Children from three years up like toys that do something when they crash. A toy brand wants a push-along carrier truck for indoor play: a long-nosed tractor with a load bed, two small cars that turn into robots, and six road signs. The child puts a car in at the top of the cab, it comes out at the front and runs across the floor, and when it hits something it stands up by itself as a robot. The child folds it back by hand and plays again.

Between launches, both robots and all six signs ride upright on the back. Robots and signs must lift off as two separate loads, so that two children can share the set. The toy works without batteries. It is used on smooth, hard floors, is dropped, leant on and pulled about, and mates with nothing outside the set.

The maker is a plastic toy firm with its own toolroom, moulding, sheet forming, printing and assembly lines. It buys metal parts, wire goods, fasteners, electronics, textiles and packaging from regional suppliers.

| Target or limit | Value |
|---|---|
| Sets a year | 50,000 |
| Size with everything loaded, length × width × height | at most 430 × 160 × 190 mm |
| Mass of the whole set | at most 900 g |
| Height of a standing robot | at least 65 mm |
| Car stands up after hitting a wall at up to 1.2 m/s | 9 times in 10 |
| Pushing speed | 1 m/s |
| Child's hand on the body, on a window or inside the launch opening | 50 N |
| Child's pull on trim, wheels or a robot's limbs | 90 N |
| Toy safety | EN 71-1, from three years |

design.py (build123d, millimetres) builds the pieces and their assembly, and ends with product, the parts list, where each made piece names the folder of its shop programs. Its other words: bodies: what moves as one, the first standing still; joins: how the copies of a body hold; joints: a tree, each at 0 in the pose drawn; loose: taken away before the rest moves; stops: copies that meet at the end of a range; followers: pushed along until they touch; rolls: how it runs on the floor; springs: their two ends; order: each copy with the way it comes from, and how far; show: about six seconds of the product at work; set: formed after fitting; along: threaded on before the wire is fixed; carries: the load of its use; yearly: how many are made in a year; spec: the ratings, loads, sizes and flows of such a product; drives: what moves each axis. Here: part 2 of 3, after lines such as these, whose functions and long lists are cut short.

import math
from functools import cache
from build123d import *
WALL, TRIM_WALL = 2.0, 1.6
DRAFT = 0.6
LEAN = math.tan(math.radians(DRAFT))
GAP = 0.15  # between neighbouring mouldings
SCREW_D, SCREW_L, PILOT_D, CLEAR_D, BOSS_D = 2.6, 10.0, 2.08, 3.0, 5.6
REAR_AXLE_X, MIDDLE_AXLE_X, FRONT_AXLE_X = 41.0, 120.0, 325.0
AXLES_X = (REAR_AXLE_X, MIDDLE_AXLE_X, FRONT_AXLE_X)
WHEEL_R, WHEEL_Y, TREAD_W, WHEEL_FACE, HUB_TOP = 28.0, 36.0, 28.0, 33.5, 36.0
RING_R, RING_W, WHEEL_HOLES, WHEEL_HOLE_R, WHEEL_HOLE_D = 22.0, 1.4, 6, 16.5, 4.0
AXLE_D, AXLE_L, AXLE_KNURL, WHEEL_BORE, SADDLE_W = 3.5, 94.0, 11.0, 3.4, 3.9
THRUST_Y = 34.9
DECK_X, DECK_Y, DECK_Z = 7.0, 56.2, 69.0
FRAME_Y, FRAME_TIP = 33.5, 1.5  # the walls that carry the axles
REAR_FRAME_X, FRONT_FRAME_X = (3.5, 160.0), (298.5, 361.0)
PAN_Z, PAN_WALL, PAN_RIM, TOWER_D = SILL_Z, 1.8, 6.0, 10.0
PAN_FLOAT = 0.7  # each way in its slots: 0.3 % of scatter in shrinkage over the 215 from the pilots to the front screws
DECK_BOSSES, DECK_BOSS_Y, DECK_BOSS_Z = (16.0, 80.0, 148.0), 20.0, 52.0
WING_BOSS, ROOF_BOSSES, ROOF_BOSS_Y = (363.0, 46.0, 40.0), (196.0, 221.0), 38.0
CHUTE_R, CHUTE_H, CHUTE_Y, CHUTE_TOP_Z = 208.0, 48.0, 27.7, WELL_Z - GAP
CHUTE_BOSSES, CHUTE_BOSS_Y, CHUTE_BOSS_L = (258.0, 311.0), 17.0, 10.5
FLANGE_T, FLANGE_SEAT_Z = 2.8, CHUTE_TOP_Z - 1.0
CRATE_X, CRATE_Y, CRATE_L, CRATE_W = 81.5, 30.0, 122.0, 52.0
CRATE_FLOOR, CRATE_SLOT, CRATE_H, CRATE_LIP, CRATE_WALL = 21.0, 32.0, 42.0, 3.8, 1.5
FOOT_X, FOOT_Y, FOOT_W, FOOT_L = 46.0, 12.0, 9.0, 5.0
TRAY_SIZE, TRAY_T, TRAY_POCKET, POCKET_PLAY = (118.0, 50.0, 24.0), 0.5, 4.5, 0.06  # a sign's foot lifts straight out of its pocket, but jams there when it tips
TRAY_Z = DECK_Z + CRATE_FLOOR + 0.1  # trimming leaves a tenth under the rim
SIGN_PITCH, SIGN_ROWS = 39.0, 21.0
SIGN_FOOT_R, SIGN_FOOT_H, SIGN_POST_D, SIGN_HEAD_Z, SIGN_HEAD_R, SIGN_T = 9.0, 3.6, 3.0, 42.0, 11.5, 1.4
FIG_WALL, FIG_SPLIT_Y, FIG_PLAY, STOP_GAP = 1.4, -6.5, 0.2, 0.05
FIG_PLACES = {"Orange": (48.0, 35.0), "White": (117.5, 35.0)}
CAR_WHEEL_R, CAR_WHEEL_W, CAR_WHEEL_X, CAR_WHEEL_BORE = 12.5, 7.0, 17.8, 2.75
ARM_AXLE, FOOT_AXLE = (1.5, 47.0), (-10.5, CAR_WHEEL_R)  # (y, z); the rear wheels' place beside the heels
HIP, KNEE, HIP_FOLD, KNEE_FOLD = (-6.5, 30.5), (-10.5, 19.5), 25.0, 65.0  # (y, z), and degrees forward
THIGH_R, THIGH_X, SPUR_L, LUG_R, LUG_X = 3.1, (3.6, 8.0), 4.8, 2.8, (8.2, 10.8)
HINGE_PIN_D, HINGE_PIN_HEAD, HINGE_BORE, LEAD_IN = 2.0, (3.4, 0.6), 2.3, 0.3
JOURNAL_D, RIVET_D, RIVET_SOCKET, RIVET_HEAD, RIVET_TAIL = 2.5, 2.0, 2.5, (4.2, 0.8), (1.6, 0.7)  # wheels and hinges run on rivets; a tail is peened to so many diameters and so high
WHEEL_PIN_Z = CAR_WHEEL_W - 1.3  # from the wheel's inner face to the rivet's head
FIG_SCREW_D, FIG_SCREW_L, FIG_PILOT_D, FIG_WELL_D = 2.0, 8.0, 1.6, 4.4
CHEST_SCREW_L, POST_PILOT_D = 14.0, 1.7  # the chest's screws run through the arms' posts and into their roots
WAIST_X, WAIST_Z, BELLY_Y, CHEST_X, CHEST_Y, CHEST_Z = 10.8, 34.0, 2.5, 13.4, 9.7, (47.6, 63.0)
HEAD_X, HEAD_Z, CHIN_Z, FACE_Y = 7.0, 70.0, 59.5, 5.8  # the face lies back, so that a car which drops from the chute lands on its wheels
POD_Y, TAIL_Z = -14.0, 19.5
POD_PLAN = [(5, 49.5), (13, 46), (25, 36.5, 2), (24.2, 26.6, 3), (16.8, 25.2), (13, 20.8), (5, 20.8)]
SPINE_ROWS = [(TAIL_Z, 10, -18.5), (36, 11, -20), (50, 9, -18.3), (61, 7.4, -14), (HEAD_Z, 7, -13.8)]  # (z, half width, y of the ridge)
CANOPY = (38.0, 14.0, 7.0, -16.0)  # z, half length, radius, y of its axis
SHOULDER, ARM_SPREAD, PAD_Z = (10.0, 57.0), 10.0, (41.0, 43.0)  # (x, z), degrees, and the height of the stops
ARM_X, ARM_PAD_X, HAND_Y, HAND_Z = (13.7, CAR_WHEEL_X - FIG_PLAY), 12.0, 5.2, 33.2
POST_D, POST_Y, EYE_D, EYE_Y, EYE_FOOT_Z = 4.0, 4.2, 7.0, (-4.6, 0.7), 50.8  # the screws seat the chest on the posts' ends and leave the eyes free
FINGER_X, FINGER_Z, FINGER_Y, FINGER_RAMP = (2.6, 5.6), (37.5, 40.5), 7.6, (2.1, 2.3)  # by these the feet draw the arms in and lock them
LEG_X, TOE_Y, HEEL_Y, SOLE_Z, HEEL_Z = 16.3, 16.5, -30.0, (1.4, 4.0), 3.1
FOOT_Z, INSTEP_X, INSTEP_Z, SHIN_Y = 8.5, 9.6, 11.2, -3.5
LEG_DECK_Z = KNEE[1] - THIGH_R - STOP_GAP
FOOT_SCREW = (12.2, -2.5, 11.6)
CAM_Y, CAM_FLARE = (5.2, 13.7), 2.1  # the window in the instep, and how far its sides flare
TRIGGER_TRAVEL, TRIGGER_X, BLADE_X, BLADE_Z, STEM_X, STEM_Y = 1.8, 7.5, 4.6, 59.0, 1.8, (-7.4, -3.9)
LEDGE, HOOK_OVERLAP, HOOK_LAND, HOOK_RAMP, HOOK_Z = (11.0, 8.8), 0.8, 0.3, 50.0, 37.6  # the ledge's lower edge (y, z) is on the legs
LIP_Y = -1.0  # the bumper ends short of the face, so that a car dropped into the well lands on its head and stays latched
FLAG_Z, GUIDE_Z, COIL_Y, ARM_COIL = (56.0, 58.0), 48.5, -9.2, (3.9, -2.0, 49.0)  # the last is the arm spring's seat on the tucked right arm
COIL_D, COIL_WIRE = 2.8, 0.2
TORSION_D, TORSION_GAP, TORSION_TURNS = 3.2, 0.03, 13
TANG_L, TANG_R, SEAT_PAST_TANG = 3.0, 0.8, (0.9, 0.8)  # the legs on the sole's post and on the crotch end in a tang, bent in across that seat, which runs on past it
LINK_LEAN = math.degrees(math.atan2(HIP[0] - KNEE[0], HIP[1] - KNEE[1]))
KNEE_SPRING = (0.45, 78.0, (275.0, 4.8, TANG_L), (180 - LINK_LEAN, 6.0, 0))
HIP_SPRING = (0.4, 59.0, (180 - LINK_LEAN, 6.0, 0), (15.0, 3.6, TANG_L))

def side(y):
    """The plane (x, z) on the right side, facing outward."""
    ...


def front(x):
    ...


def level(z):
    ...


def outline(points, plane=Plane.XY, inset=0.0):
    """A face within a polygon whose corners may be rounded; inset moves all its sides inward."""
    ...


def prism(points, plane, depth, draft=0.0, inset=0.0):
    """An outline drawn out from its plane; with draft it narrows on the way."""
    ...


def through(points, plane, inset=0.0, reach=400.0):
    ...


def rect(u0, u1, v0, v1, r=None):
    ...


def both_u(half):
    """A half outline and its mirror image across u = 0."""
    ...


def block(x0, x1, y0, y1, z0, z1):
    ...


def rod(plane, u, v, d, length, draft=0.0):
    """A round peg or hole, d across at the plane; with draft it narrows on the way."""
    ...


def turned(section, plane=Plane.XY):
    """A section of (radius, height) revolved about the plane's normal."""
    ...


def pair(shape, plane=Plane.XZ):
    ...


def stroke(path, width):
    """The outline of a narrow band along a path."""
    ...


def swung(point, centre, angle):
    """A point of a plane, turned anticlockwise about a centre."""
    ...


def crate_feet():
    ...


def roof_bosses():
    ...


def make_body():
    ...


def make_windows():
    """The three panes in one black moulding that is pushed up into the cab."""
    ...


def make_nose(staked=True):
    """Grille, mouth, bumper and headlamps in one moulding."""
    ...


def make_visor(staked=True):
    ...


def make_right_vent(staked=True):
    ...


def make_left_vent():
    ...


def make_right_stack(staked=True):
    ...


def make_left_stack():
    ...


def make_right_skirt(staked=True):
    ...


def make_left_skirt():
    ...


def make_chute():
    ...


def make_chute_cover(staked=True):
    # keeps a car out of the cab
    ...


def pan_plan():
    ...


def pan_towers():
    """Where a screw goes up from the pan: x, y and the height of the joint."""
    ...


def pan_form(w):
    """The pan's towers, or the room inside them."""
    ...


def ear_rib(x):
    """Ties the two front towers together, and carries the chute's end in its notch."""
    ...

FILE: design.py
def make_pan():
    # closes the underside
    x_ear, y_ear, _ = WING_BOSS
    x_pilot, ear = DECK_BOSSES[-1], TOWER_D / 2 + 1.2
    with BuildPart() as pan:
        add(prism(pan_plan(), level(PAN_Z), PAN_RIM, DRAFT))
        add(prism(pan_plan(), level(PAN_Z + PAN_RIM), PAN_WALL - PAN_RIM, DRAFT, inset=PAN_WALL), mode=Mode.SUBTRACT)
        add(through([(361, PAN_Z + PAN_WALL), (370, PAN_Z + PAN_WALL), (370, 40), (361.4, 40)], side(0)), mode=Mode.SUBTRACT)
        add(prism(rect(x_ear - ear, x_ear + ear, -y_ear - ear, y_ear + ear, 5), level(PAN_Z), PAN_WALL) - block(350, FRONT_FRAME_X[1] + PAN_FLOAT, -FRAME_Y - 1.2, FRAME_Y + 1.2, 0, 40))
        ribs = [rect(x - 0.7, x + 0.7, -y, y) for x, y in ((60, 31), (100, 31), (135, 31), (190, 54), (225, 54), (CHUTE_BOSSES[0], 54), (CHUTE_BOSSES[1], 31), (340, 31))] + [rect(6, 345, -0.7, 0.7)]
        add([prism(rib, level(PAN_Z + 1), PAN_RIM - 1.5, DRAFT) for rib in ribs])
        add([ear_rib(x_ear), ear_rib(x_ear + 3.4)])
        # flat-topped posts close the saddles and leave it to them to place the axles; the front ones are braced from the chute's screws
        post_h = WHEEL_R - SADDLE_W / 2 - PAN_Z - 1
        add([half for x in AXLES_X for half in pair(prism(rect(x - 6, x + 6, 30.2, 32.2), level(PAN_Z + 1), post_h, DRAFT))])
        add(pair(prism(stroke([(CHUTE_BOSSES[1], CHUTE_BOSS_Y), (FRONT_AXLE_X, 31)], 1.6), level(PAN_Z + 1), post_h - 1.6, DRAFT)))
        add(pan_form(0))
        add(pan_form(TRIM_WALL), mode=Mode.SUBTRACT)
        # two sockets pilot it on the body's bosses; the other screws pass through slots
        socket = [(BOSS_D / 2 + 0.1, -0.5), (TOWER_D / 2 - 0.4, -0.5), (TOWER_D / 2 - 0.45, 2), (BOSS_D / 2 + 0.7, 2), (BOSS_D / 2 + 0.15, 1.2)]
        add(pair(turned(socket, Plane((x_pilot, DECK_BOSS_Y, DECK_BOSS_Z)))))
        for x, y, z in pan_towers():
            with BuildSketch(level(z)):
                with Locations((x, y)):
                    Circle(CLEAR_D / 2) if x == x_pilot else SlotCenterToCenter(2 * PAN_FLOAT, CLEAR_D)
            extrude(amount=-TRIM_WALL, mode=Mode.SUBTRACT)
    return pan.part


def make_wheel():
    """Its axis is Z, from the inner edge of the tread outward."""
    r, t, thrust = WHEEL_R, TRIM_WALL, THRUST_Y - WHEEL_Y
    depth = AXLE_L / 2 - WHEEL_Y + 0.5
    outside = [(r - 0.7, 0), (r - 0.15, 0.7), (r, TREAD_W / 2), (r - 0.15, TREAD_W, 1.5), (RING_R + 1.3, WHEEL_FACE), (RING_R + RING_W / 2, WHEEL_FACE), (RING_R + RING_W / 2 - 0.1, WHEEL_FACE + 0.6),
               (RING_R - RING_W / 2 + 0.1, WHEEL_FACE + 0.6), (RING_R - RING_W / 2, WHEEL_FACE), (19.5, 30.5), (13.5, 30), (7.8, HUB_TOP - 0.5), (6.8, HUB_TOP - 0.5), (6.7, HUB_TOP - 1.3), (5.3, HUB_TOP - 1.3), (5.2, HUB_TOP), (3.7, HUB_TOP)]
    hub = [(3.3, depth + t + 1), (0, depth + t), (0, depth), (WHEEL_BORE / 2, depth), (WHEEL_BORE / 2, thrust + 0.5), (WHEEL_BORE / 2 + 0.4, thrust), (3.4, thrust), (3.6, depth - 1), (4.9, depth + 1)]
    inside = [(5.2, HUB_TOP - 2.9), (7.7, HUB_TOP - 2.9), (12.9, 30 - t), (20.3, 30.5 - t), (RING_R + 0.3, WHEEL_FACE - t - 0.3), (r - t - 0.35, TREAD_W - 0.6), (r - t, 0)]
    web = [(4.4, depth + 2), (r - 1.2, 22), (r - 1.2, TREAD_W - 0.6), (RING_R + 0.3, WHEEL_FACE - 1.3), (20.1, 29.5), (13.1, 29), (7.7, HUB_TOP - 2.3), (4.4, HUB_TOP - 2.3)]
    with BuildPart() as wheel:
        add(turned([*outside, *hub, *inside]))
        rib = through(web, side(0), reach=2) & prism(rect(0, r, -0.6, 0.6), level(HUB_TOP), depth - HUB_TOP, DRAFT)
        add([rib.rotate(Axis.Z, 360 * (k + 0.5) / WHEEL_HOLES) for k in range(WHEEL_HOLES)])
        with Locations((0, 0, HUB_TOP - 1.5)), PolarLocations(6, 4):
            Box(2.2, 1.2, 1, align=(Align.CENTER, Align.CENTER, Align.MIN))
        with Locations((0, 0, 29.6)), PolarLocations(WHEEL_HOLE_R, WHEEL_HOLES):
            Cylinder(WHEEL_HOLE_D / 2, 4, mode=Mode.SUBTRACT)
    return wheel.part


def make_axle():
    with BuildPart() as axle:
        Cylinder(AXLE_D / 2, AXLE_L)
        chamfer(axle.edges().filter_by(GeomType.CIRCLE), 0.3)
    return axle.part


def crate_plan(grow, r=2.5):
    return rect(-CRATE_L / 2 - grow, CRATE_L / 2 + grow, -CRATE_W / 2 - grow, CRATE_W / 2 + grow, r + grow)


def make_crate():
    """The rail stands just outside the base, so that the slots need no slides."""
    t = CRATE_WALL
    with BuildPart() as crate:
        add(prism(crate_plan(0), level(CRATE_FLOOR), -CRATE_FLOOR, DRAFT))
        posts = [rect(-8, 8, CRATE_W / 2 - 1.4, CRATE_W / 2 + 1.6), *(rect(CRATE_L / 2 - 1.4, CRATE_L / 2 + 1.6, s * 8.5, s * 20) for s in (-1, 1))]
        for post in posts:
            half = prism(post, level(CRATE_SLOT + 1), -CRATE_SLOT - 1, DRAFT)
            add([half, half.rotate(Axis.Z, 180)])
        add(prism(crate_plan(0.3 + t), level(CRATE_H), CRATE_SLOT - CRATE_H, DRAFT))
        add(prism(crate_plan(CRATE_LIP), level(CRATE_H), -1.8))
        add(pair(prism(rect(-1.2, 1.2, CRATE_W / 2, CRATE_W / 2 + 3.2), level(CRATE_H - 1), 1 - CRATE_H, DRAFT)))
        add(prism(crate_plan(0.3), level(CRATE_H), CRATE_FLOOR - CRATE_H, DRAFT), mode=Mode.SUBTRACT)
        add(prism(crate_plan(-t - 0.1), level(0), CRATE_FLOOR - t, DRAFT), mode=Mode.SUBTRACT)
        add([block(x - 2.5, x + 2.5, -23.5, -17.5, 10, 30) for x in (-47, -24, 24, 47)], mode=Mode.SUBTRACT)
        add([crate_foot(x, y) for x, y in crate_feet()])  # it stands on these in the deck's holes, or on the floor
    return crate.part


def crate_foot(x, y):
    top, depth = level(CRATE_FLOOR - 1), 1 - CRATE_FLOOR - FOOT_L
    long, thick = FOOT_W / 2 + (CRATE_FLOOR - 1) * LEAN, 0.8
    return prism(rect(x - long, x + long, y - thick, y + thick), top, depth, DRAFT) + prism(rect(x - thick, x + thick, y - long, y + long), top, depth, DRAFT)


def sign_spots():
    return [(i * SIGN_PITCH, j * SIGN_ROWS / 2) for j in (-1, 1) for i in (-1, 0, 1)]


def tray_form(w):
    length, width, height = TRAY_SIZE
    with BuildPart() as form:
        add(prism(rect(-length / 2, length / 2, -width / 2, width / 2, 5), level(-6 * w), height + 5 * w, 4, inset=0.6 * w))
        fillet(form.faces().sort_by(Axis.Z)[-1].edges(), 1.5 - w)
        add([rod(level(height - TRAY_POCKET - w), x, y, 2 * SIGN_FOOT_R + POCKET_PLAY + 2 * w, TRAY_POCKET + 1, -1) for x, y in sign_spots()], mode=Mode.SUBTRACT)
    return form.solid()


def make_tray():
    """Clear formed tray with a pocket for each sign."""
    with BuildPart() as tray:
        add(tray_form(0))
        add(tray_form(TRAY_T), mode=Mode.SUBTRACT)
    return tray.part


def sign(head):
    r, h = SIGN_FOOT_R, SIGN_FOOT_H
    with BuildPart() as part:
        add(turned([(r, 0), (r, h, 0.3), (SIGN_POST_D / 2, h + 1.4), (SIGN_POST_D / 2, SIGN_HEAD_Z - 2), (0, SIGN_HEAD_Z - 1), (0, h + 0.1), (r - 1.3, h - 1.1), (r - 1.2, 0)]))
        add(block(-3, 3, -SIGN_T / 2, -3, SIGN_HEAD_Z - SIGN_HEAD_R + 0.5, 60), mode=Mode.SUBTRACT)
        extrude(side(0) * head.moved(Location((0, SIGN_HEAD_Z))), SIGN_T / 2, both=True)
    return part.part


def make_round_sign():
    return sign(Face(Wire.make_circle(SIGN_HEAD_R)))


def make_triangle_sign():
    return sign(outline([(-SIGN_HEAD_R - 1, -9, 0.8), (SIGN_HEAD_R + 1, -9, 0.8), (0, 12.5, 0.8)]))


def make_octagon_sign():
    return sign(outline([swung((SIGN_HEAD_R / math.cos(math.pi / 8), 0), (0, 0), 22.5 + 45 * k) for k in range(8)]))


def back(y):
    """The plane (x, z) of a figure; positive depths go toward its back."""
    return Plane.XZ.offset(-y)


def oval(x, y, z, half_length, radius):
    """An ellipsoid about a line along Z."""
    with BuildPart() as form:
        with BuildSketch(Plane.XZ):
            Ellipse(radius, half_length)
            split(bisect_by=Plane.YZ)
        revolve(axis=Axis.Z)
    return form.solid().rotate(Axis.Z, 90).translate((x, y, z))


@cache
def roof_form(w):
    """The car's top: spine, canopy, and the humps over the front wheels."""
    rows = [(z, half - w, ridge + w) for z, half, ridge in SPINE_ROWS]
    sections = [outline(both_u([(half + 0.2, FIG_SPLIT_Y + 1), (half - 0.2, ridge + 2.6, 2.6 - w / 2), (0, ridge)]), level(z)).outer_wire() for z, half, ridge in rows]
    z, half_length, radius, y = CANOPY
    with BuildPart() as form:
        add(Solid.make_loft(sections, ruled=True) & prism(rect(-20, 20, TAIL_Z + 0.01, HEAD_Z - 0.01), back(FIG_SPLIT_Y + 1), 20, DRAFT, inset=w))
        add(oval(0, y, z, half_length - w, radius - w))
        add(prism(both_u([(9, 44), (16.8, 42), (16.6, 59), (14, 64.2), (6, 66)]), back(FIG_SPLIT_Y + 1), FIG_SPLIT_Y - POD_Y + 1.05 - w, 1, inset=w))
        add([oval(x, -11.5, 54.5, 9.6 - w, 5 - w) for x in (-11, 11)])
    return form.solid()


def pod_room(w):
    """The hollow under the right side pod."""
    return prism([(5, 46), (13, 45), (24.7, 36), (23.8, 27.2), (16.2, 25.6), (12.6, 21.3), (5, 21.3)], back(POD_Y + 0.5), 4.3 - w, 15, inset=w)


def tail_relief():
    """Room under the pods for the hinges and the rear wheels."""
    return prism(both_u([(30, 5), (30, 32.2), (13, 45.4), (6, 46)]), back(POD_Y), -20, -1)


def hip_lug():
    """The right lug, with the wall that closes the waist's flank behind it."""
    (y, z), (x0, x1) = HIP, LUG_X
    profile = [(POD_Y - 3, z - LUG_R - 1), (y + LUG_R, z - LUG_R, LUG_R - 0.1), (y + LUG_R, z + LUG_R, LUG_R - 0.1), (POD_Y - 3, z + LUG_R + 1)]
    lug = through(profile, front(0)) & prism(rect(x0, x1, 20, 40), back(y + LUG_R), 15, -DRAFT, inset=0.05)
    return lug + prism(rect(x1 - 1.2, x1 - 0.1, z, 46.5), back(FIG_SPLIT_Y), FIG_SPLIT_Y - POD_Y + 3, -DRAFT)


def post_ribs():
    """Tie the right arm's post to the flank and to the side wall, and back the arm's eye."""
    (x, z), x1, seat, r = SHOULDER, LUG_X[1], EYE_Y[0] - GAP, EYE_D / 2
    ramp = [(POD_Y - 5, 45), (FIG_SPLIT_Y, 45), (FIG_SPLIT_Y, EYE_FOOT_Z - 0.4), (seat, z - r + 0.5), (seat, z), (POD_Y - 5, z)]
    flank = through(ramp, front(0)) & prism(rect(x1 - 1.2, x1 - 0.1, 46, z - 1), back(seat), 16, -DRAFT, inset=(seat - FIG_SPLIT_Y) * LEAN)
    upper = prism(rect(x - r, 16, z + r - 1.2, z + r), back(seat), 16, -DRAFT) - block(x + r, 20, FIG_SPLIT_Y, 0, 50, 65)
    return [rib & (roof_form(FIG_WALL / 2) + block(5, x + r, -8, 0, 44, 65)) for rib in (flank, upper)]


def waist_rib():
    """Ties the flanks together and guides the trigger's stem; its ends stand between the chest's walls and keep the chest from twisting."""
    x, x_flank, top = WAIST_X - FIG_WALL - GAP, LUG_X[1] - 0.6, EYE_Y[0] - GAP - FIG_PLAY
    profile = both_u([(x_flank, -30), (x_flank, FIG_SPLIT_Y), (x + 0.02, FIG_SPLIT_Y), (x, top - LEAD_IN), (x - LEAD_IN, top)])
    rib = through(profile, level(0)) & prism(rect(-WAIST_X, WAIST_X, HOOK_Z + 1.5, HOOK_Z + 2.6), back(top), 20, -DRAFT)
    return (rib & (roof_form(FIG_WALL / 2) + block(-WAIST_X, WAIST_X, POD_Y - 3, 0, 30, 50))) - block(-STEM_X - FIG_PLAY, STEM_X + FIG_PLAY, STEM_Y[0] - FIG_PLAY, 0, 30, 50)


def make_roof_shell():
    behind_eye, behind_stem, inside = EYE_Y[0] - GAP, STEM_Y[0] - FIG_PLAY, roof_form(FIG_WALL / 2)
    with BuildPart() as shell:
        add(roof_form(0))
        pod = Solid.make_loft([outline(POD_PLAN, back(POD_Y - depth), inset).outer_wire() for depth, inset in ((0, 0), (1.6, 0.15), (3, 0.7), (3.8, 1.7))], ruled=True)
        winglet = prism(stroke([(11.5, 43.4), (21.8, 35.5)], 3), back(POD_Y - 3.4), 1.2, 10)
        add(pair(pod + winglet, Plane.YZ))
        add([roof_form(FIG_WALL), *pair(pod_room(FIG_WALL), Plane.YZ)], mode=Mode.SUBTRACT)
        add([block(-30, 30, FIG_SPLIT_Y, 5, 0, 80), tail_relief()], mode=Mode.SUBTRACT)
        # hip lugs, and the rib that stops the thighs when it stands
        add(pair(hip_lug(), Plane.YZ))
        add(prism(rect(-4, 4, KNEE[1] + 5, KNEE[1] + 6.2), back(KNEE[0]), 8, -DRAFT) & inside & link_place() * block(-10, 10, -THIGH_R - STOP_GAP, -20, -10, 20))
        add(hinge_holes(HIP), mode=Mode.SUBTRACT)
        # posts for the arms, and the rails on which they slide
        post = (rod(back(behind_eye), *SHOULDER, POST_D + 1.6, 16, -DRAFT) & (inside + block(5, 20, -8, 0, 50, 65))) + rod(back(behind_eye), *SHOULDER, POST_D, behind_eye - POST_Y, DRAFT)
        add(pair(post + post_ribs() - rod(back(POST_Y), *SHOULDER, POST_PILOT_D, CHEST_SCREW_L - FIG_WALL + 0.7, DRAFT) - rod(back(POST_Y), *SHOULDER, FIG_SCREW_D + 0.2, LEAD_IN, 45), Plane.YZ))
        add(pair(prism([(15.5, 43.5), (16.6, 43.5), (16.4, 59), (15.3, 59)], back(FIG_SPLIT_Y - 0.2), FIG_SPLIT_Y - 0.2 - behind_eye, DRAFT), Plane.YZ))
        # the trigger's guides and its spring's pocket
        ribs = [rect(-4, 4, GUIDE_Z - 1.2, GUIDE_Z - 0.1), *(rect(s * (STEM_X + 0.35), s * (STEM_X + 1.4), GUIDE_Z - 0.5, BLADE_Z + 2) for s in (-1, 1))]
        add([prism(rib, back(behind_stem), 16, -DRAFT) & inside for rib in ribs])
        add(prism(rect(-0.55, 0.55, GUIDE_Z - 0.5, FLAG_Z[0] - 2), back(COIL_Y - COIL_D / 2 - 0.3), 10, -DRAFT) & inside)
        add(waist_rib())
        add(blade_notch(), mode=Mode.SUBTRACT)
    return shell.part


def folded(point):
    """Where a point (y, z) of the torso lies over the legs in the car."""
    return swung(swung(point, HIP, -HIP_FOLD), KNEE, -KNEE_FOLD)


def unfolded(point):
    """The point (y, z) of the torso that lies at this point of the legs in the car."""
    return swung(swung(point, KNEE, KNEE_FOLD), HIP, HIP_FOLD)


def spread(point):
    """Where a point (x, z) of the tucked right arm goes when the arm springs out."""
    return swung(point, SHOULDER, ARM_SPREAD)


@cache
def chest_form(w):
    low, high = CHEST_Z
    belly = [(-12, 20), (BELLY_Y, 20), (BELLY_Y, low - 2.6), (BELLY_Y + 3, low - 1.2), (CHEST_Y, low, 1.6), (CHEST_Y, 56), (7, high + 1), (-12, high + 1)]
    face = [(-12, 50), (FACE_Y, 50), (FACE_Y, HEAD_Z - 3), (FACE_Y - 4, HEAD_Z + 1.5), (-12, HEAD_Z + 1.5)]
    with BuildPart() as form:
        add(prism(both_u([(WAIST_X, WAIST_Z), (WAIST_X, EYE_FOOT_Z - 0.3), (CHEST_X, EYE_FOOT_Z + 2.7), (CHEST_X, high, 2.5)]), back(FIG_SPLIT_Y - w), -20, DRAFT, inset=w))
        add(through(belly, front(0), inset=w), mode=Mode.INTERSECT)
        add(prism(rect(0.8 - HEAD_X, HEAD_X - 0.8, CHIN_Z, HEAD_Z, 1), back(FACE_Y - 0.1 - w), -8, -3, inset=-w), mode=Mode.SUBTRACT)  # collar
        add(prism(rect(-HEAD_X, HEAD_X, 58, HEAD_Z, 2.6), back(FIG_SPLIT_Y - w), -20, 1.5, inset=w) & through(face, front(0), inset=w))
    return form.solid()


def arm_opening():
    return prism(rect(6.6, 20, EYE_FOOT_Z - 0.7, CHEST_Z[1] - FIG_WALL - 0.2), back(EYE_Y[1] + GAP), 12, -DRAFT)


def belly_window():
    """Lets the hook and the arms' fingers out; its ends stop the spread arms."""
    x = spread((FINGER_X[1], FINGER_Z[0]))[0] + STOP_GAP
    return prism(rect(-x, x, WAIST_Z + FIG_WALL + GAP, FINGER_Z[1] + 0.9), back(BELLY_Y + 1), 3)


def between_thighs():
    return prism(rect(0.25 - THIGH_X[0], THIGH_X[0] - 0.25, 20, 40), back(FIG_SPLIT_Y), -12, DRAFT)


def crotch():
    """Its back is the seat of the hip spring's tang."""
    angle, length, _ = HIP_SPRING[3]
    on_seat = lambda run: swung((HIP[0] + TORSION_D / 2, HIP[1] - run), HIP, angle)
    tip = on_seat(length + SEAT_PAST_TANG[1])
    profile = [on_seat(1.5), tip, (tip[0] + 1.5, tip[1] + 0.2), (BELLY_Y, WAIST_Z + 0.3), (BELLY_Y - 4.5, WAIST_Z + 0.3)]
    return through(profile, front(0)) & between_thighs()


def blade_notch():
    """The trigger's upper guide, half in the head and half in the roof; its mouth flares for the blade's roots."""
    y0, y1, top = STEM_Y[0] - FIG_PLAY, STEM_Y[1] + FIG_PLAY, HEAD_Z
    return through([(y0, top - 4), (y1, top - 4), (y1, top - 0.6), (y1 + 1.6, top + 1), (y0 - 1.6, top + 1), (y0, top - 0.6)], front(0), reach=BLADE_X + FIG_PLAY)


def make_chest():
    """Chest, head and pelvis: the underside of the car."""
    before_stem, (_, coil_y, coil_z) = STEM_Y[1] + FIG_PLAY, ARM_COIL
    with BuildPart() as chest:
        add(chest_form(0))
        add(prism(both_u([(0, CHEST_Z[0] + 1), (4, CHEST_Z[0] + 1.6), (6.6, 55.6)]), back(CHEST_Y - 0.5), -1.3, 15))
        # helmet crest, eyes and mouth plate
        add([prism(points, back(FACE_Y - 0.4), -0.9, 10) for points in (both_u([(0, 64.4), (1.2, 65.4), (1.4, 67)]), both_u([(1.8, 60.2), (3.2, 62.2), (0, 63.6)]))])
        add(pair(prism([(1.6, 63.9), (4.8, 64.4), (5, 66)], back(FACE_Y + 0.2), 0.7), Plane.YZ), mode=Mode.SUBTRACT)
        add([chest_form(FIG_WALL), *pair(arm_opening(), Plane.YZ), belly_window(), blade_notch()], mode=Mode.SUBTRACT)
        add(crotch())
        # pads that stop the tucked arms, and sleeves that locate the chest on the posts, webbed into the shoulders' corners
        add(pair(prism(rect(WAIST_X - 0.6, ARM_X[0] - STOP_GAP, *PAD_Z), back(FIG_SPLIT_Y), -7, DRAFT), Plane.YZ))
        web = prism(rect(SHOULDER[0] - 0.5, CHEST_X, SHOULDER[1], CHEST_Z[1]), back(EYE_Y[1] + GAP), -12, -DRAFT)
        add(pair((rod(back(EYE_Y[1] + GAP), *SHOULDER, POST_D + 2.4, -12, -DRAFT) & chest_form(0.15)) + (web & chest_form(FIG_WALL / 2)), Plane.YZ))
        add(pair(shoulder_bores(), Plane.YZ), mode=Mode.SUBTRACT)
        # the rib that keeps the trigger in its guides and the arm spring in its seats
        keeper = coil_y + COIL_D / 2 + FIG_PLAY
        profile = [(before_stem, 43.5), (before_stem, coil_z - 3), (keeper, coil_z - 2.8), (keeper, coil_z + 1.8), (before_stem, coil_z + 2), (before_stem, BLADE_Z + 1), (12, BLADE_Z + 0.7), (12, 43.2)]
        add(through(profile, front(0)) & prism(rect(-0.5, 0.5, 40, 65), back(before_stem), -16, -DRAFT) & chest_form(FIG_WALL / 2))
    return chest.part


def shoulder_bores():
    """The right post's socket with its lead-in, and the screw's hole and well."""
    mouth, seat = EYE_Y[1] + GAP, POST_Y + FIG_WALL
    bore, well = POST_D / 2 + 0.1, FIG_WELL_D / 2
    section = [(0, mouth), (bore + LEAD_IN, mouth), (bore, mouth + LEAD_IN), (bore - 0.05, POST_Y), (FIG_SCREW_D / 2 + 0.15, POST_Y), (FIG_SCREW_D / 2 + 0.15, seat), (well, seat), (well + 0.1, seat + 8), (0, seat + 8)]
    return turned(section, Plane((SHOULDER[0], 0, SHOULDER[1]), z_dir=(0, 1, 0)))


def entry_hole(x, at, d, length, taper=0.0):
    """A hole across the figure, with a lead-in at x; it runs toward the middle."""
    r = d / 2
    return turned([(0, -30), (r + LEAD_IN, -30), (r + LEAD_IN, 0), (r, LEAD_IN), (r - taper * length, length), (0, length)], Plane((x, *at), z_dir=(-math.copysign(1, x), 0, 0)))


def hinge_holes(at):
    """The pin goes in at the right lug and is peened over the left one."""
    (x0, x1), d = LUG_X, HINGE_PIN_D + 0.05
    return [entry_hole(x1, at, d, x1 - x0 + 0.3), rod(front(0.3 - x0), *at, d, -30)]


def eye_bore():
    (y0, y1), r = EYE_Y, POST_D / 2 + 0.1
    return turned([(0, y0), (r + LEAD_IN, y0), (r, y0 + LEAD_IN), (r, y1), (0, y1)], Plane((SHOULDER[0], 0, SHOULDER[1]), z_dir=(0, 1, 0)))


def rivet_hole():
    """The rivet's journal is carried in a socket, on whose floor its shoulder stops."""
    return entry_hole(ARM_X[1], ARM_AXLE, JOURNAL_D + 0.05, RIVET_SOCKET) + rod(front(ARM_PAD_X - 0.3), *ARM_AXLE, RIVET_D + 0.05, ARM_X[1] - ARM_PAD_X)


@cache
def make_right_arm():
    """As it lies in the car, close to the chest. Its back is flat; a plate carries the eye into the chest and runs on down as the finger."""
    (x, z), (x0, x1), (y0, y1), r = SHOULDER, ARM_X, EYE_Y, EYE_D / 2
    (f0, f1), (z0, z1), (run, rise), (seat_x, coil_y, coil_z) = FINGER_X, FINGER_Z, FINGER_RAMP, ARM_COIL
    face = x1 + (ARM_AXLE[0] - y0) * LEAN
    with BuildPart() as arm:
        add(prism([(x0, 39), (x0 + 0.2, HAND_Z), (face - 0.3, HAND_Z), (face, 39), (face, z + r, 1.5), (x0 + 0.8, z + r), (x0, z - 0.5)], back(y0), -12, DRAFT))
        add(through([(y0 - 1, 70), (2, 70), (2, z + r), (HAND_Y + 1, 54), (HAND_Y + 1, 47), (HAND_Y, 46), (HAND_Y, 38.6), (3.8, 38.2), (HAND_Y, 36.8), (HAND_Y, 30), (y0 - 1, 30)], front(0)), mode=Mode.INTERSECT)
        add(prism([(ARM_PAD_X - 0.05, 44), (x0 + 0.5, 43.4), (x0 + 0.5, EYE_FOOT_Z + 1), (ARM_PAD_X - 0.05, EYE_FOOT_Z - 0.8)], back(y0), y0 - ARM_AXLE[0] - 2.6, DRAFT))
        plate = [(f0, z0), (f1, z0), (f1, z1), (f1 + 2, EYE_FOOT_Z, 1), (ARM_PAD_X, EYE_FOOT_Z), (ARM_PAD_X, EYE_FOOT_Z - 1.5), (x0 + 1, EYE_FOOT_Z - 1.5), (x0 + 1, z + r), (x - r, z + r, r - 0.3), (x - r, z - 2), (f0, coil_z + 2.8)]
        add(prism(plate, back(y0), y0 - y1, DRAFT))
        finger = [(f0, y1 - 1), (f1, y1 - 1), (f1, FINGER_Y - rise), (f1 - run, FINGER_Y), (f0, FINGER_Y)]
        add(through(finger, level(0)) & prism(rect(f0, f1, z0, z1), back(y0), -14, DRAFT))
        add([eye_bore(), rivet_hole()], mode=Mode.SUBTRACT)
        half = COIL_D / 2 + 0.15  # the spring's seat, square to it when the arm is out
        add(prism([swung(p, (seat_x, coil_z), -ARM_SPREAD) for p in rect(0, seat_x, coil_z - half, coil_z + half)], back(coil_y - half + 0.1), -6, -DRAFT), mode=Mode.SUBTRACT)
    return arm.part


def make_left_arm():
    with BuildPart() as arm:
        add(make_right_arm().mirror(Plane.YZ))
    return arm.part


def link_place():
    """The thigh link's own frame: the knee at its origin, the hip on its Z axis."""
    return Location((0, *KNEE), (-LINK_LEAN, 0, 0))


def link_gap():
    """The room between the thighs, less the rib in whose two notches the springs lie until they are pinned."""
    length, r = math.dist(HIP, KNEE), TORSION_D / 2
    rib = prism(rect(-1.5, 1.5, -THIGH_R, length + THIGH_R), back(0), 3, -DRAFT)
    notches = [rod(front(-5), 0, z, 2 * r + 0.1, 10) for z in (0, length)]
    return prism(rect(-THIGH_X[0], THIGH_X[0], -10, 25), back(-r), -12, -DRAFT) - (rib - notches)


def make_thigh_link():
    """Its spur stands on the legs' deck in the robot; its front lies on the deck, and its top against the waist, in the car."""
    length, r = math.dist(HIP, KNEE), THIGH_R
    standing = lambda y, z: swung((y - KNEE[0], z - KNEE[1]), (0, 0), LINK_LEAN)
    lying = lambda y, z: swung((y - KNEE[0], z - KNEE[1]), (0, 0), LINK_LEAN + KNEE_FOLD)
    deck, waist = LEG_DECK_Z + STOP_GAP, folded((0, WAIST_Z))[0] - STOP_GAP
    knee_cap = standing(KNEE[0] + r * math.tan(math.radians(KNEE_FOLD / 2)), deck)
    profile = [(*knee_cap, r), (*lying(waist, deck), 0.6), (*lying(waist, folded(HIP)[1] + r + 0.3), r + 0.3), (-r, length - 2), (-r, -1), standing(KNEE[0] - SPUR_L, deck + 1.6), standing(KNEE[0] - SPUR_L, deck)]
    with BuildPart() as link:
        add([prism(profile, front(0), way * THIGH_X[1], DRAFT) for way in (1, -1)])
        add([link_gap(), *(entry_hole(s * THIGH_X[1], (0, z), HINGE_BORE, THIGH_X[1] - 3, LEAN) for z in (0, length) for s in (1, -1))], mode=Mode.SUBTRACT)
    return link.part

@cache
def leg_form(w):
    """Heel, shins and feet, with the raised instep between the hands."""
    sides = lambda half: through(both_u([(half + 0.1 - w, -3), (half - 0.3 - w, 30)]), back(0))
    heel = [(HEEL_Y - 0.1, -3), (HEEL_Y + 0.1, 9), (KNEE[0] - SPUR_L - 1.5, LEG_DECK_Z), (SHIN_Y, LEG_DECK_Z)]
    foot = through([*heel, (3.2, FOOT_Z), (TOE_Y - 2, FOOT_Z - 0.2), (TOE_Y - 0.1, FOOT_Z - 2), (TOE_Y + 0.1, -3)], front(0), inset=w) & sides(LEG_X)
    top = LEDGE[1] + w if w else INSTEP_Z
    instep = [(SHIN_Y - 2, 0), (SHIN_Y - 2, LEG_DECK_Z - 0.4), (SHIN_Y + 0.4, LEG_DECK_Z - 0.4), (2.5, top), (TOE_Y - 2.4, top), (TOE_Y - 0.4, FOOT_Z - 1), (TOE_Y - 0.3, 0)]
    return foot + (through(instep, front(0), inset=w) & sides(INSTEP_X))


def foot_axle_hole():
    return entry_hole(CAR_WHEEL_X - FIG_PLAY, FOOT_AXLE, JOURNAL_D + 0.1, 5)


def cam_window():
    """The window in the instep. Its flared sides gather the arms' fingers, and the ledge for the trigger's hook is left standing in it."""
    x, (y, z), slope = FINGER_X[1] + STOP_GAP, LEDGE, math.tan(math.radians(HOOK_RAMP))
    flared = both_u([(x, z - 0.5), (x, z + 0.4), (x + CAM_FLARE, INSTEP_Z), (x + CAM_FLARE, INSTEP_Z + 1)])
    ledge = [(y, z - 1), (y, z + HOOK_LAND), (y + 4 / slope, z + HOOK_LAND + 4), (TOE_Y, z + HOOK_LAND + 4), (TOE_Y, z - 1)]
    return prism(flared, back(CAM_Y[0]), CAM_Y[0] - CAM_Y[1]) - through(ledge, front(0), reach=STEM_X + 0.4)


def spring_post_y():
    return KNEE[0] + 2.2, KNEE[0] + KNEE_SPRING[2][1] + SEAT_PAST_TANG[0]


def foot_screw_bore():
    x, y, z = FOOT_SCREW
    return rod(level(z), x, y, FIG_WELL_D, 10, -DRAFT) + rod(level(z), x, y, FIG_SCREW_D + 0.3, -FIG_WALL)


def make_leg_block():
    """Both shins and feet in one, open below: the tail of the car."""
    (y, z), (x0, x1), (screw_x, screw_y, seat) = KNEE, LUG_X, FOOT_SCREW
    with BuildPart() as legs:
        add(leg_form(0))
        add(prism(rect(-1.2, 1.2, SHIN_Y + 1, CAM_Y[0] - 1.5), level(20), -12, DRAFT) - leg_form(0).translate((0, 0, -0.4)), mode=Mode.SUBTRACT)  # parts the shins
        add(pair(prism(rect(3, 8.4, SHIN_Y + 1, 2), level(9), 9, DRAFT) & leg_form(0).translate((0, 0, 0.4)), Plane.YZ))  # shin guards
        fin = through([(HEEL_Y + 0.3, 5), (HEEL_Y + 0.6, 20, 1), (HEEL_Y + 4, 19.5), (HEEL_Y + 9.5, 14), (HEEL_Y + 9.5, 5)], front(0))
        add(pair(fin & prism(rect(9, 11.6, -40, 0), level(5), 16, DRAFT), Plane.YZ))  # tail fins
        add([leg_form(FIG_WALL), block(-20, 20, -40, 20, -5, SOLE_Z[1]), cam_window()], mode=Mode.SUBTRACT)
        lug = [(y - LUG_R - 0.1, LEG_DECK_Z - 0.5), (y + 5.5, LEG_DECK_Z - 0.5), (y + LUG_R - 1, z + LUG_R, LUG_R), (y - LUG_R, z + LUG_R, LUG_R - 0.1)]
        add(pair(through(lug, front(0)) & prism(rect(x0, x1, -20, 0), level(LEG_DECK_Z), 8, DRAFT) + block(x0, x1, -20, 0, 0, LEG_DECK_Z), Plane.YZ))
        add(block(-THIGH_X[0], THIGH_X[0], y - 1, spring_post_y()[1] + 0.25, LEG_DECK_Z - 3, LEG_DECK_Z + 1), mode=Mode.SUBTRACT)  # for the sole's post
        add(pair(rod(front(LEG_X - 1), *FOOT_AXLE, JOURNAL_D + 2.7, CAR_WHEEL_X - FIG_PLAY - LEG_X + 1), Plane.YZ))
        add(pair(rod(level(seat - FIG_WALL), screw_x, screw_y, FIG_WELL_D + 2.2, 8, -DRAFT) & leg_form(0.5), Plane.YZ))
        add([*hinge_holes(KNEE), *pair(foot_axle_hole(), Plane.YZ), *pair(foot_screw_bore(), Plane.YZ)], mode=Mode.SUBTRACT)
    return legs.part


def make_sole():
    """Closes the legs from below; its post is the seat of the knee spring's tang."""
    (z0, z1), (x, y, seat), (y0, y1), angle = SOLE_Z, FOOT_SCREW, spring_post_y(), KNEE_SPRING[2][0]
    plan = rect(-LEG_X, LEG_X, HEEL_Y, TOE_Y)
    with BuildPart() as sole:
        add(through([(HEEL_Y, z1), (HEEL_Y, HEEL_Z), (FOOT_AXLE[0] - 3, z0), (TOE_Y, z0), (TOE_Y, z1)], front(0), reach=LEG_X))
        add(prism(plan, level(z1), 1.5, 10, inset=FIG_WALL + 0.3) - prism(plan, level(z1), 1.5, -1, inset=FIG_WALL + 1.7))  # locating lip
        top = seat - FIG_WALL
        add(pair(rod(level(top), x, y, FIG_SCREW_D * 2.1, z1 - top, -DRAFT), Plane.YZ))
        add(pair(rod(level(top), x, y, FIG_PILOT_D, FIG_WALL - FIG_SCREW_L - 0.7, DRAFT) + rod(level(top), x, y, FIG_SCREW_D + 0.2, -LEAD_IN, 45), Plane.YZ), mode=Mode.SUBTRACT)
        under_leg = [swung((KNEE[0] + TORSION_D / 2, KNEE[1] + run), KNEE, angle) for run in (-5, 15)]
        post = prism(rect(0.3 - THIGH_X[0], THIGH_X[0] - 0.3, y0, y1), level(KNEE[1]), z1 - KNEE[1], -DRAFT, inset=0.05)
        add(post & through([*under_leg, (under_leg[1][0], 0), (under_leg[0][0], 0)], front(0)))
    return sole.part


def make_trigger():
    """The car's bumper, on a broad blade. Its stem ends in the hook that holds the toes: their ledge pushes it in during folding, along its travel."""
    (y0, y1), top, (catch_y, catch_z) = STEM_Y, HEAD_Z + TRIGGER_TRAVEL, unfolded(LEDGE)
    barb_y, barb_z, depth = catch_y + FIG_PLAY, catch_z + HOOK_OVERLAP, 2.0
    hook = [(y1, HOOK_Z), (barb_y + HOOK_LAND + depth, HOOK_Z), (barb_y + HOOK_LAND + depth, barb_z - depth / math.tan(math.radians(HOOK_RAMP))), (barb_y + HOOK_LAND, barb_z), (barb_y, barb_z),
            (barb_y, catch_z - FIG_PLAY), (0, catch_z - FIG_PLAY), (y1, catch_z + 2.5)]
    stem = [(y0, BLADE_Z + 1), (y0, FLAG_Z[1]), (COIL_Y - COIL_D / 2, FLAG_Z[1]), (COIL_Y - COIL_D / 2, FLAG_Z[0]), (y0, FLAG_Z[0]), (y0, HOOK_Z + 0.7), *hook, (y1, BLADE_Z + 1)]
    stop = HEAD_Z - FIG_WALL - 0.2
    blade = [(y0, BLADE_Z), (y1, BLADE_Z), (y1, stop - 4), (y1 + 2.4, stop - 1.6), (y1 + 2.4, stop), (y1, stop), (y1, top, 0.7), (y1 + 2, top), (y1 + 2, top + 0.8), (y0 - 2, top + 0.8), (y0 - 2, top), (y0, top, 0.7)]
    bumper = [(LIP_Y, top), (LIP_Y, top + 2, 1), (-5.5, top + 2.9, 16), (-16.2, top + 2.2, 3.5), (-16.2, 62.5), (-14.3, 62.5), (-14.3, top, 0.6)]
    with BuildPart() as trigger:
        add(through(stem, front(0), reach=STEM_X))
        for way in (1, -1):
            add([prism(blade, front(0), way * BLADE_X, DRAFT), prism(bumper, front(0), way * TRIGGER_X, DRAFT)])
        add([through(rect(-17, -15.7, z, z + 1.1), front(0)) for z in (64.2, 66.6, 69)], mode=Mode.SUBTRACT)
    return trigger.part


def make_car_wheel():
    """Its axis is Z, from the hub's inner face outward."""
    r, w, bore = CAR_WHEEL_R, CAR_WHEEL_W, CAR_WHEEL_BORE / 2
    section = [(r - 0.15, 0.4), (r, w / 2), (r - 0.1, w, 1.2), (10.3, w), (9.4, w - 1.5), (3.6, w - 1.8), (3, w - 1.5), (bore + LEAD_IN, w - 1.5), (bore, w - 1.5 - LEAD_IN), (bore, LEAD_IN), (bore + LEAD_IN, 0),
               (2.7, 0), (2.8, w - 3.1), (10.3, w - 2.8), (r - 1.6, w - 2.2), (r - 1.45, 0.4)]
    with BuildPart() as wheel:
        add(turned(section))
        add([prism(rect(2.8, 10, -0.6, 0.6), level(w - 2), 1.2, 5).rotate(Axis.Z, 60 * k) for k in range(6)])
    return wheel.part


def pin_section(head, steps, peened):
    """(r, z) from tail to head of a rivet whose head bears at z = 0; steps: (diameter, z of its end). Until it is peened its tail is plain and longer."""
    (d, z), (head_d, head_h), (grow, high) = steps[-1], head, RIVET_TAIL
    tip = z - high * grow ** 2
    section = [(0, z - high), (grow * d / 2, z - high), (grow * d / 2, z), (d / 2, z)] if peened else [(0, tip), (d / 2 - LEAD_IN, tip), (d / 2, tip + LEAD_IN)]
    for (thin, _), (thick, end) in zip(steps[:0:-1], steps[-2::-1]):
        section += [(thin / 2, end), (thick / 2, end)]
    return [*section, (steps[0][0] / 2, 0), (head_d / 2, 0), (head_d / 2, head_h - 0.25), (head_d / 2 - 0.25, head_h), (0, head_h)]


def wheel_pin_section(peened=True):
    """A shouldered rivet: the wheel runs on its journal, and its tail is peened behind the arm."""
    head_x = CAR_WHEEL_X + WHEEL_PIN_Z
    return pin_section(RIVET_HEAD, [(JOURNAL_D, ARM_X[1] - RIVET_SOCKET - head_x), (RIVET_D, ARM_PAD_X - head_x)], peened)


def car_axle_section(peened=True):
    """One long rivet through both rear wheels and the legs."""
    return pin_section(RIVET_HEAD, [(JOURNAL_D, -2 * (CAR_WHEEL_X + WHEEL_PIN_Z))], peened)


def hinge_pin_section(peened=True):
    return pin_section(HINGE_PIN_HEAD, [(HINGE_PIN_D, -2 * LUG_X[1])], peened)


def make_wheel_pin():
    with BuildPart() as pin:
        add(turned(wheel_pin_section()))
    return pin.part


def make_car_axle():
    with BuildPart() as axle:
        add(turned(car_axle_section()))
    return axle.part


def make_hinge_pin():
    with BuildPart() as pin:
        add(turned(hinge_pin_section()))
    return pin.part


def coil_spring(length):
    with BuildPart() as spring:
        Cylinder(COIL_D / 2, length, align=(Align.CENTER, Align.CENTER, Align.MIN))
        Cylinder(COIL_D / 2 - COIL_WIRE, length, align=(Align.CENTER, Align.CENTER, Align.MIN), mode=Mode.SUBTRACT)
    return spring.part


def make_trigger_spring():
    return coil_spring(FLAG_Z[0] - GUIDE_Z)


def arm_spring_seat():
    """The middle of the right arm's seat in the robot."""
    x, z = spread(ARM_COIL[::2])
    return x, ARM_COIL[1], z


def make_arm_spring():
    return coil_spring(2 * arm_spring_seat()[0])


def torsion_legs(spec):
    """The corners of each leg, from the coil to its tip; the spring's axis is Z, with X and Y the figure's Y and Z."""
    wire, _, (start, *_), (end, *_) = spec
    r, half = (TORSION_D - wire) / 2, (TORSION_TURNS + (start - end) / 360) * (wire + TORSION_GAP) / 2
    legs = []
    for (angle, length, tang), s in zip(spec[2:], (1, -1)):
        corners = [(0, half), (length, half), (length, half - tang)] if tang else [(0, half), (length, half)]
        legs.append([(*swung((r, s * run), (0, 0), angle), s * z) for run, z in corners])
    return legs


def torsion_tips(spec):
    return [leg[-1] for leg in torsion_legs(spec)]


def torsion_spring(spec):
    wire, legs = spec[0], torsion_legs(spec)
    length = 2 * legs[0][0][2] + wire
    with BuildPart() as spring:
        Cylinder(TORSION_D / 2, length)
        Cylinder(TORSION_D / 2 - wire, length, mode=Mode.SUBTRACT)
        for leg in legs:
            with BuildLine() as path:
                FilletPolyline(*leg, radius=TANG_R) if len(leg) > 2 else Line(*leg)
            with BuildSketch(Plane(leg[0], z_dir=Vector(leg[1]) - Vector(leg[0]))):
                Circle(wire / 2 - 0.01)
            sweep(path=path.wire())
    return spring.part


def make_hip_spring():
    return torsion_spring(HIP_SPRING)


def make_knee_spring():
    return torsion_spring(KNEE_SPRING)


def make_screw(d=SCREW_D, length=SCREW_L):
    with BuildPart() as screw:
        add(turned([(0, -length), (0.1 * d, -length), (d / 2, 0.8 * d - length), (d / 2, 0), (0.94 * d, 0), (0.94 * d, 0.48 * d), (0.64 * d, 0.83 * d), (0, 0.83 * d)]))
        add([block(-a, a, -b, b, 0.4 * d, d) for a, b in ((0.45 * d, 0.1 * d), (0.1 * d, 0.45 * d))], mode=Mode.SUBTRACT)
    return screw.part


def make_small_screw():
    return make_screw(FIG_SCREW_D, FIG_SCREW_L)


def make_chest_screw():
    return make_screw(FIG_SCREW_D, CHEST_SCREW_L)


def figure_place(colour):
    """It stands on its rear wheels and its toes, and so leans a little forward."""
    y, z = FOOT_AXLE
    ahead, below = TOE_Y - y, z - SOLE_Z[0]
    lean = math.degrees(math.asin(CAR_WHEEL_R / math.hypot(ahead, below)) - math.atan2(below, ahead))
    return Location((*FIG_PLACES[colour], DECK_Z + CRATE_FLOOR)) * Pos(0, y, z) * Rot(-lean, 0, 0) * Pos(0, -y, -z)


def arm_place(s):
    """The right (1) or left (-1) arm, spread from the chest."""
    x, z = s * SHOULDER[0], SHOULDER[1]
    return Pos(x, 0, z) * Rot(0, -s * ARM_SPREAD, 0) * Pos(-x, 0, -z)


def car_wheel_places():
    """Right arm, left arm, right foot, left foot; Z points outward."""
    hub = lambda s, at: Pos(s * CAR_WHEEL_X, *at) * Rot(0, 90 * s, 0)
    return [*(arm_place(s) * hub(s, ARM_AXLE) for s in (1, -1)), *(hub(s, FOOT_AXLE) for s in (1, -1))]


def hinge_place(at, x=0.0):
    """Z points to the right along a hinge."""
    return Location(Plane((x, *at), x_dir=(0, 1, 0), z_dir=(1, 0, 0)))


def small_screw_places():
    """Two in the chest, two in the feet."""
    x, y, z = FOOT_SCREW
    return [*(Location((s * SHOULDER[0], POST_Y + FIG_WALL, SHOULDER[1]), (-90, 0, 0)) for s in (1, -1)), *(Location((s * x, y, z)) for s in (1, -1))]


def screw_places():
    """Up from the pan's towers, and up through the chute's flange."""
    heads = [*((x, y, z - TRIM_WALL) for x, y, z in pan_towers()), *((x, y, CHUTE_TOP_Z - FLANGE_T) for x, y in roof_bosses())]
    return [Location(at, (180, 0, 0)) for at in heads]


def arm_spring_place():
    x, y, z = arm_spring_seat()
    return Location((-x, y, z), (0, 90, 0))


def sign_places():
    z = TRAY_Z + TRAY_SIZE[2] - TRAY_POCKET
    return [Location((CRATE_X + x, y - CRATE_Y, z)) for x, y in sign_spots()]


if __name__ == "__main__":
    wheel, axle, crate, screw = make_wheel(), make_axle(), make_crate(), make_screw()
    round_sign, triangle_sign, signs = make_round_sign(), make_triangle_sign(), sign_places()
    shell, chest, link, legs, sole, trigger = make_roof_shell(), make_chest(), make_thigh_link(), make_leg_block(), make_sole(), make_trigger()
    right_arm, left_arm, car_wheel, small_screw, chest_screw = make_right_arm(), make_left_arm(), make_car_wheel(), make_small_screw(), make_chest_screw()
    wheel_pin, car_axle, hinge_pin = make_wheel_pin(), make_car_axle(), make_hinge_pin()
    trigger_spring, arm_spring, hip_spring, knee_spring = make_trigger_spring(), make_arm_spring(), make_hip_spring(), make_knee_spring()
    figures = orange, white = [figure_place(colour) for colour in FIG_PLACES]
    here = Location()
    assembly = Compound(children=[
        here * make_body(),  # Body-1
        here * make_windows(),  # Windows-1
        here * make_nose(),  # Nose-1
        here * make_visor(),  # Visor-1
        here * make_right_vent(),  # Right vent-1
        here * make_left_vent(),  # Left vent-1
        here * make_right_skirt(),  # Right skirt-1
        here * make_left_skirt(),  # Left skirt-1
        here * make_right_stack(),  # Right stack-1
        here * make_left_stack(),  # Left stack-1
        here * make_chute(),  # Chute-1
        here * make_chute_cover(),  # Chute cover-1
        here * make_pan(),  # Chassis pan-1
        *[Location((x, 0, WHEEL_R), (90, 0, 0)) * axle for x in AXLES_X],  # Axle
        *[Location((x, s * WHEEL_Y, WHEEL_R), (-90 * s, 0, 0)) * wheel for x in AXLES_X for s in (-1, 1)],  # Wheel
        *[place * screw for place in screw_places()],  # Screw
        *[Location((CRATE_X, s * CRATE_Y, DECK_Z), (0, 0, 90 + 90 * s)) * crate for s in (-1, 1)],  # Crate
        Location((CRATE_X, -CRATE_Y, TRAY_Z)) * make_tray(),  # Sign tray-1
        *[signs[k] * round_sign for k in (0, 2, 4)],  # Round sign
        *[signs[k] * triangle_sign for k in (3, 5)],  # Triangle sign
        signs[1] * make_octagon_sign(),  # Octagon sign-1
        orange * shell,  # Orange roof shell-1
        white * shell,  # White roof shell-1
        orange * chest,  # Orange chest-1
        white * chest,  # White chest-1
        orange * trigger,  # Orange trigger-1
        white * trigger,  # White trigger-1
        orange * arm_place(1) * right_arm,  # Orange right arm-1
        white * arm_place(1) * right_arm,  # White right arm-1
        orange * arm_place(-1) * left_arm,  # Orange left arm-1
        white * arm_place(-1) * left_arm,  # White left arm-1
        orange * link_place() * link,  # Orange thigh link-1
        white * link_place() * link,  # White thigh link-1
        orange * legs,  # Orange leg block-1
        white * legs,  # White leg block-1
        orange * sole,  # Orange sole-1
        white * sole,  # White sole-1
        *[figure * place * car_wheel for figure in figures for place in car_wheel_places()],  # Car wheel
        *[figure * place * Pos(0, 0, WHEEL_PIN_Z) * wheel_pin for figure in figures for place in car_wheel_places()[:2]],  # Wheel pin
        *[figure * car_wheel_places()[2] * Pos(0, 0, WHEEL_PIN_Z) * car_axle for figure in figures],  # Car axle
        *[figure * hinge_place(at, LUG_X[1]) * hinge_pin for figure in figures for at in (HIP, KNEE)],  # Hinge pin
        *[figure * hinge_place(HIP) * hip_spring for figure in figures],  # Hip spring
        *[figure * hinge_place(KNEE) * knee_spring for figure in figures],  # Knee spring
        *[figure * Pos(0, COIL_Y, GUIDE_Z) * trigger_spring for figure in figures],  # Trigger spring
        *[figure * arm_spring_place() * arm_spring for figure in figures],  # Arm spring
        *[figure * place * chest_screw for figure in figures for place in small_screw_places()[:2]],  # Chest screw
        *[figure * place * small_screw for figure in figures for place in small_screw_places()[2:]],  # Figure screw
    ])


def moulded(folder, finish, material="ABS"):
    return {"folder": folder, "material": material, "finish": finish}


def staked_on(folder, finish):
    return {**moulded(folder, finish), "set": True}


def figure_product(k, colour):
    """The bodies, joints, stops, springs and steps of one figure; k counts the figures from 0."""
    place, c = figure_place(colour), colour.lower()
    at = lambda *p, on=Location(): list((place * on * Pos(*p)).position)
    way = lambda *v, on=Location(): list(Vector(at(*v, on=on)) - Vector(at(0, 0, 0, on=on)))
    put = lambda copies, v, travel, on=Location(): {"put": copies, "from": way(*v, on=on), "travel": travel}
    copies = lambda name, count: [f"{name}-{count * k + n + 1}" for n in range(count)]
    shell, chest, trigger, link, legs, sole = (f"{colour} {name}-1" for name in ("roof shell", "chest", "trigger", "thigh link", "leg block", "sole"))
    hands, hubs = ("right", "left"), car_wheel_places()
    arms, shoulders = [f"{colour} {hand} arm-1" for hand in hands], [f"{c} {hand} shoulder" for hand in hands]
    wheels, screws, rivets, (hip_pin, knee_pin) = copies("Car wheel", 4), copies("Chest screw", 2) + copies("Figure screw", 2), copies("Wheel pin", 2), copies("Hinge pin", 2)
    axle, trigger_spring, arm_spring, hip_spring, knee_spring = (f"{name}-{k + 1}" for name in ("Car axle", "Trigger spring", "Arm spring", "Hip spring", "Knee spring"))
    corners = ("right front", "left front", "right rear", "left rear")
    carriers = (f"{c} right arm", f"{c} left arm", f"{c} legs", f"{c} legs")
    hip_tips, knee_tips = ([at(*tip, on=hinge_place(hinge)) for tip in torsion_tips(spec)] for hinge, spec in ((HIP, HIP_SPRING), (KNEE, KNEE_SPRING)))
    seat_x, *seat = arm_spring_seat()
    right, left, ahead, up, down = (1, 0, 0), (-1, 0, 0), (0, 1, 0), (0, 0, 1), (0, 0, -1)
    return {
        "bodies": {f"{c} torso": [shell, chest, *screws[:2], hip_pin, hip_spring, trigger_spring, arm_spring], f"{c} thighs": [link], f"{c} trigger": [trigger],
                   f"{c} legs": [legs, sole, *screws[2:], knee_pin, knee_spring, axle],
                   **{carrier: [arm, rivet] for carrier, arm, rivet in zip(carriers, arms, rivets)}, **{f"{c} {corner} wheel": [w] for corner, w in zip(corners, wheels)}},
        "joins": [[rivet, holder, "stake"] for rivet, holder in zip((hip_pin, knee_pin, *rivets), (shell, legs, *arms))],
        "joints": [
            # the figure only stands in the crate; once lifted out it is free
            {"name": f"{c} lift", "type": "slide", "on": "left crate", "moves": f"{c} legs", "at": at(0, 0, 0), "axis": [0, 0, 1], "range": [0, 60], "loose": True},
            # the hip has the weaker spring and folds first; in use the ledge's ramp pushes the trigger in
            {"name": f"{c} knee", "type": "hinge", "on": f"{c} legs", "moves": f"{c} thighs", "at": at(0, *KNEE), "axis": left, "range": [0, KNEE_FOLD],
             "after": {f"{c} lift": 60, f"{c} hip": HIP_FOLD, f"{c} bumper": TRIGGER_TRAVEL}},
            {"name": f"{c} hip", "type": "hinge", "on": f"{c} thighs", "moves": f"{c} torso", "at": at(0, *HIP), "axis": left, "range": [0, HIP_FOLD]},
            {"name": f"{c} bumper", "type": "slide", "on": f"{c} torso", "moves": f"{c} trigger", "at": at(0, sum(STEM_Y) / 2, FLAG_Z[1]), "axis": way(*down), "range": [0, TRIGGER_TRAVEL]},
            *({"name": name, "type": "hinge", "on": f"{c} torso", "moves": carrier, "at": at(s * SHOULDER[0], sum(EYE_Y) / 2, SHOULDER[1]), "axis": way(0, -s, 0), "range": [-ARM_SPREAD, 0]}
              for name, carrier, s in zip(shoulders, carriers, (1, -1))),
            *({"name": f"{c} {corner} wheel", "type": "hinge", "on": carrier, "moves": f"{c} {corner} wheel", "at": at(0, 0, 2, on=hub), "axis": way(*up, on=hub)} for corner, carrier, hub in zip(corners, carriers, hubs))],
        "followers": [{"joint": name, "between": [arm, legs], "toward": 1} for name, arm in zip(shoulders, arms)],
        "stops": [*({"joint": f"{c} knee", "at": end, "between": [link, legs]} for end in (0, KNEE_FOLD)),
                  *({"joint": f"{c} hip", "at": end, "between": [link, half]} for end, half in ((0, shell), (HIP_FOLD, chest))),
                  *({"joint": f"{c} bumper", "at": end, "between": [trigger, half]} for end, half in ((0, chest), (TRIGGER_TRAVEL, shell))),
                  *({"joint": name, "at": end, "between": [arm, chest]} for name, arm in zip(shoulders, arms) for end in (-ARM_SPREAD, 0))],
        "springs": [{"copy": trigger_spring, "from": [f"{c} torso", at(0, COIL_Y, GUIDE_Z)], "to": [f"{c} trigger", at(0, COIL_Y, FLAG_Z[0])]},
                    {"copy": arm_spring, "from": [carriers[1], at(-seat_x, *seat)], "to": [carriers[0], at(seat_x, *seat)]},
                    {"copy": hip_spring, "from": [f"{c} thighs", hip_tips[0]], "to": [f"{c} torso", hip_tips[1]]},
                    {"copy": knee_spring, "from": [f"{c} legs", knee_tips[0]], "to": [f"{c} thighs", knee_tips[1]]}],
        # each torsion spring is pinned while it lies slack in its notch; a hook between the thighs winds it by its tang, holds it past its seat while the sole or the chest is screwed on, and lets go
        "order": [
            {"group": f"{c} lower half", "steps": [
                {"put": [link]}, put([knee_spring], ahead, 15, link_place()), put([legs], down, 30), put([knee_pin], right, 35), put([sole], down, 25), put(screws[2:], up, 25),
                put(wheels[2:3], right, 15), put(wheels[3:], left, 15), put([axle], right, 60)]},
            *({"group": f"{c} {hand} side", "steps": [{"put": [arm]}, put([wheel], up, 15, hub), put([rivet], up, 20, hub)]} for hand, arm, wheel, rivet, hub in zip(hands, arms, wheels, rivets, hubs)),
            {"group": f"{c} figure", "steps": [
                {"put": [shell]}, put([f"@{c} lower half"], down, 30), put([hip_spring], ahead, 15, link_place()), put([hip_pin], right, 45),
                put([trigger_spring], ahead, 25), {"put": [trigger], "path": [way(0, 0, 8), way(0, 35, 0)]}, *(put([f"@{c} {hand} side"], ahead, 30) for hand in hands), put([arm_spring], ahead, 20),
                put([chest], ahead, 30), put(screws[:2], ahead, 20)]},
            {"put": [f"@{c} figure"], "from": up, "travel": 40}],
    }


ORANGE, GREY, BLACK, WHITE = "#f0701e plastic", "#77787c plastic", "#161616 plastic", "#f2f1ec plastic"
AXLES = ("rear", "middle", "front")
SIGNS = ["Round sign-1", "Round sign-2", "Round sign-3", "Triangle sign-1", "Triangle sign-2", "Octagon sign-1"]
TRIM = [f"{hand} {name}" for name in ("vent", "skirt", "stack") for hand in ("Right", "Left")]
FIGURES = [figure_product(k, colour) for k, colour in enumerate(FIG_PLACES)]
of_figures = lambda key: [item for figure in FIGURES for item in figure[key]]
for_figures = lambda moves: {f"{colour.lower()} {joint}": value for colour in FIG_PLACES for joint, value in moves.items()}

product = {
    "name": "Transforming-robot carrier truck",
    "yearly": 50000,
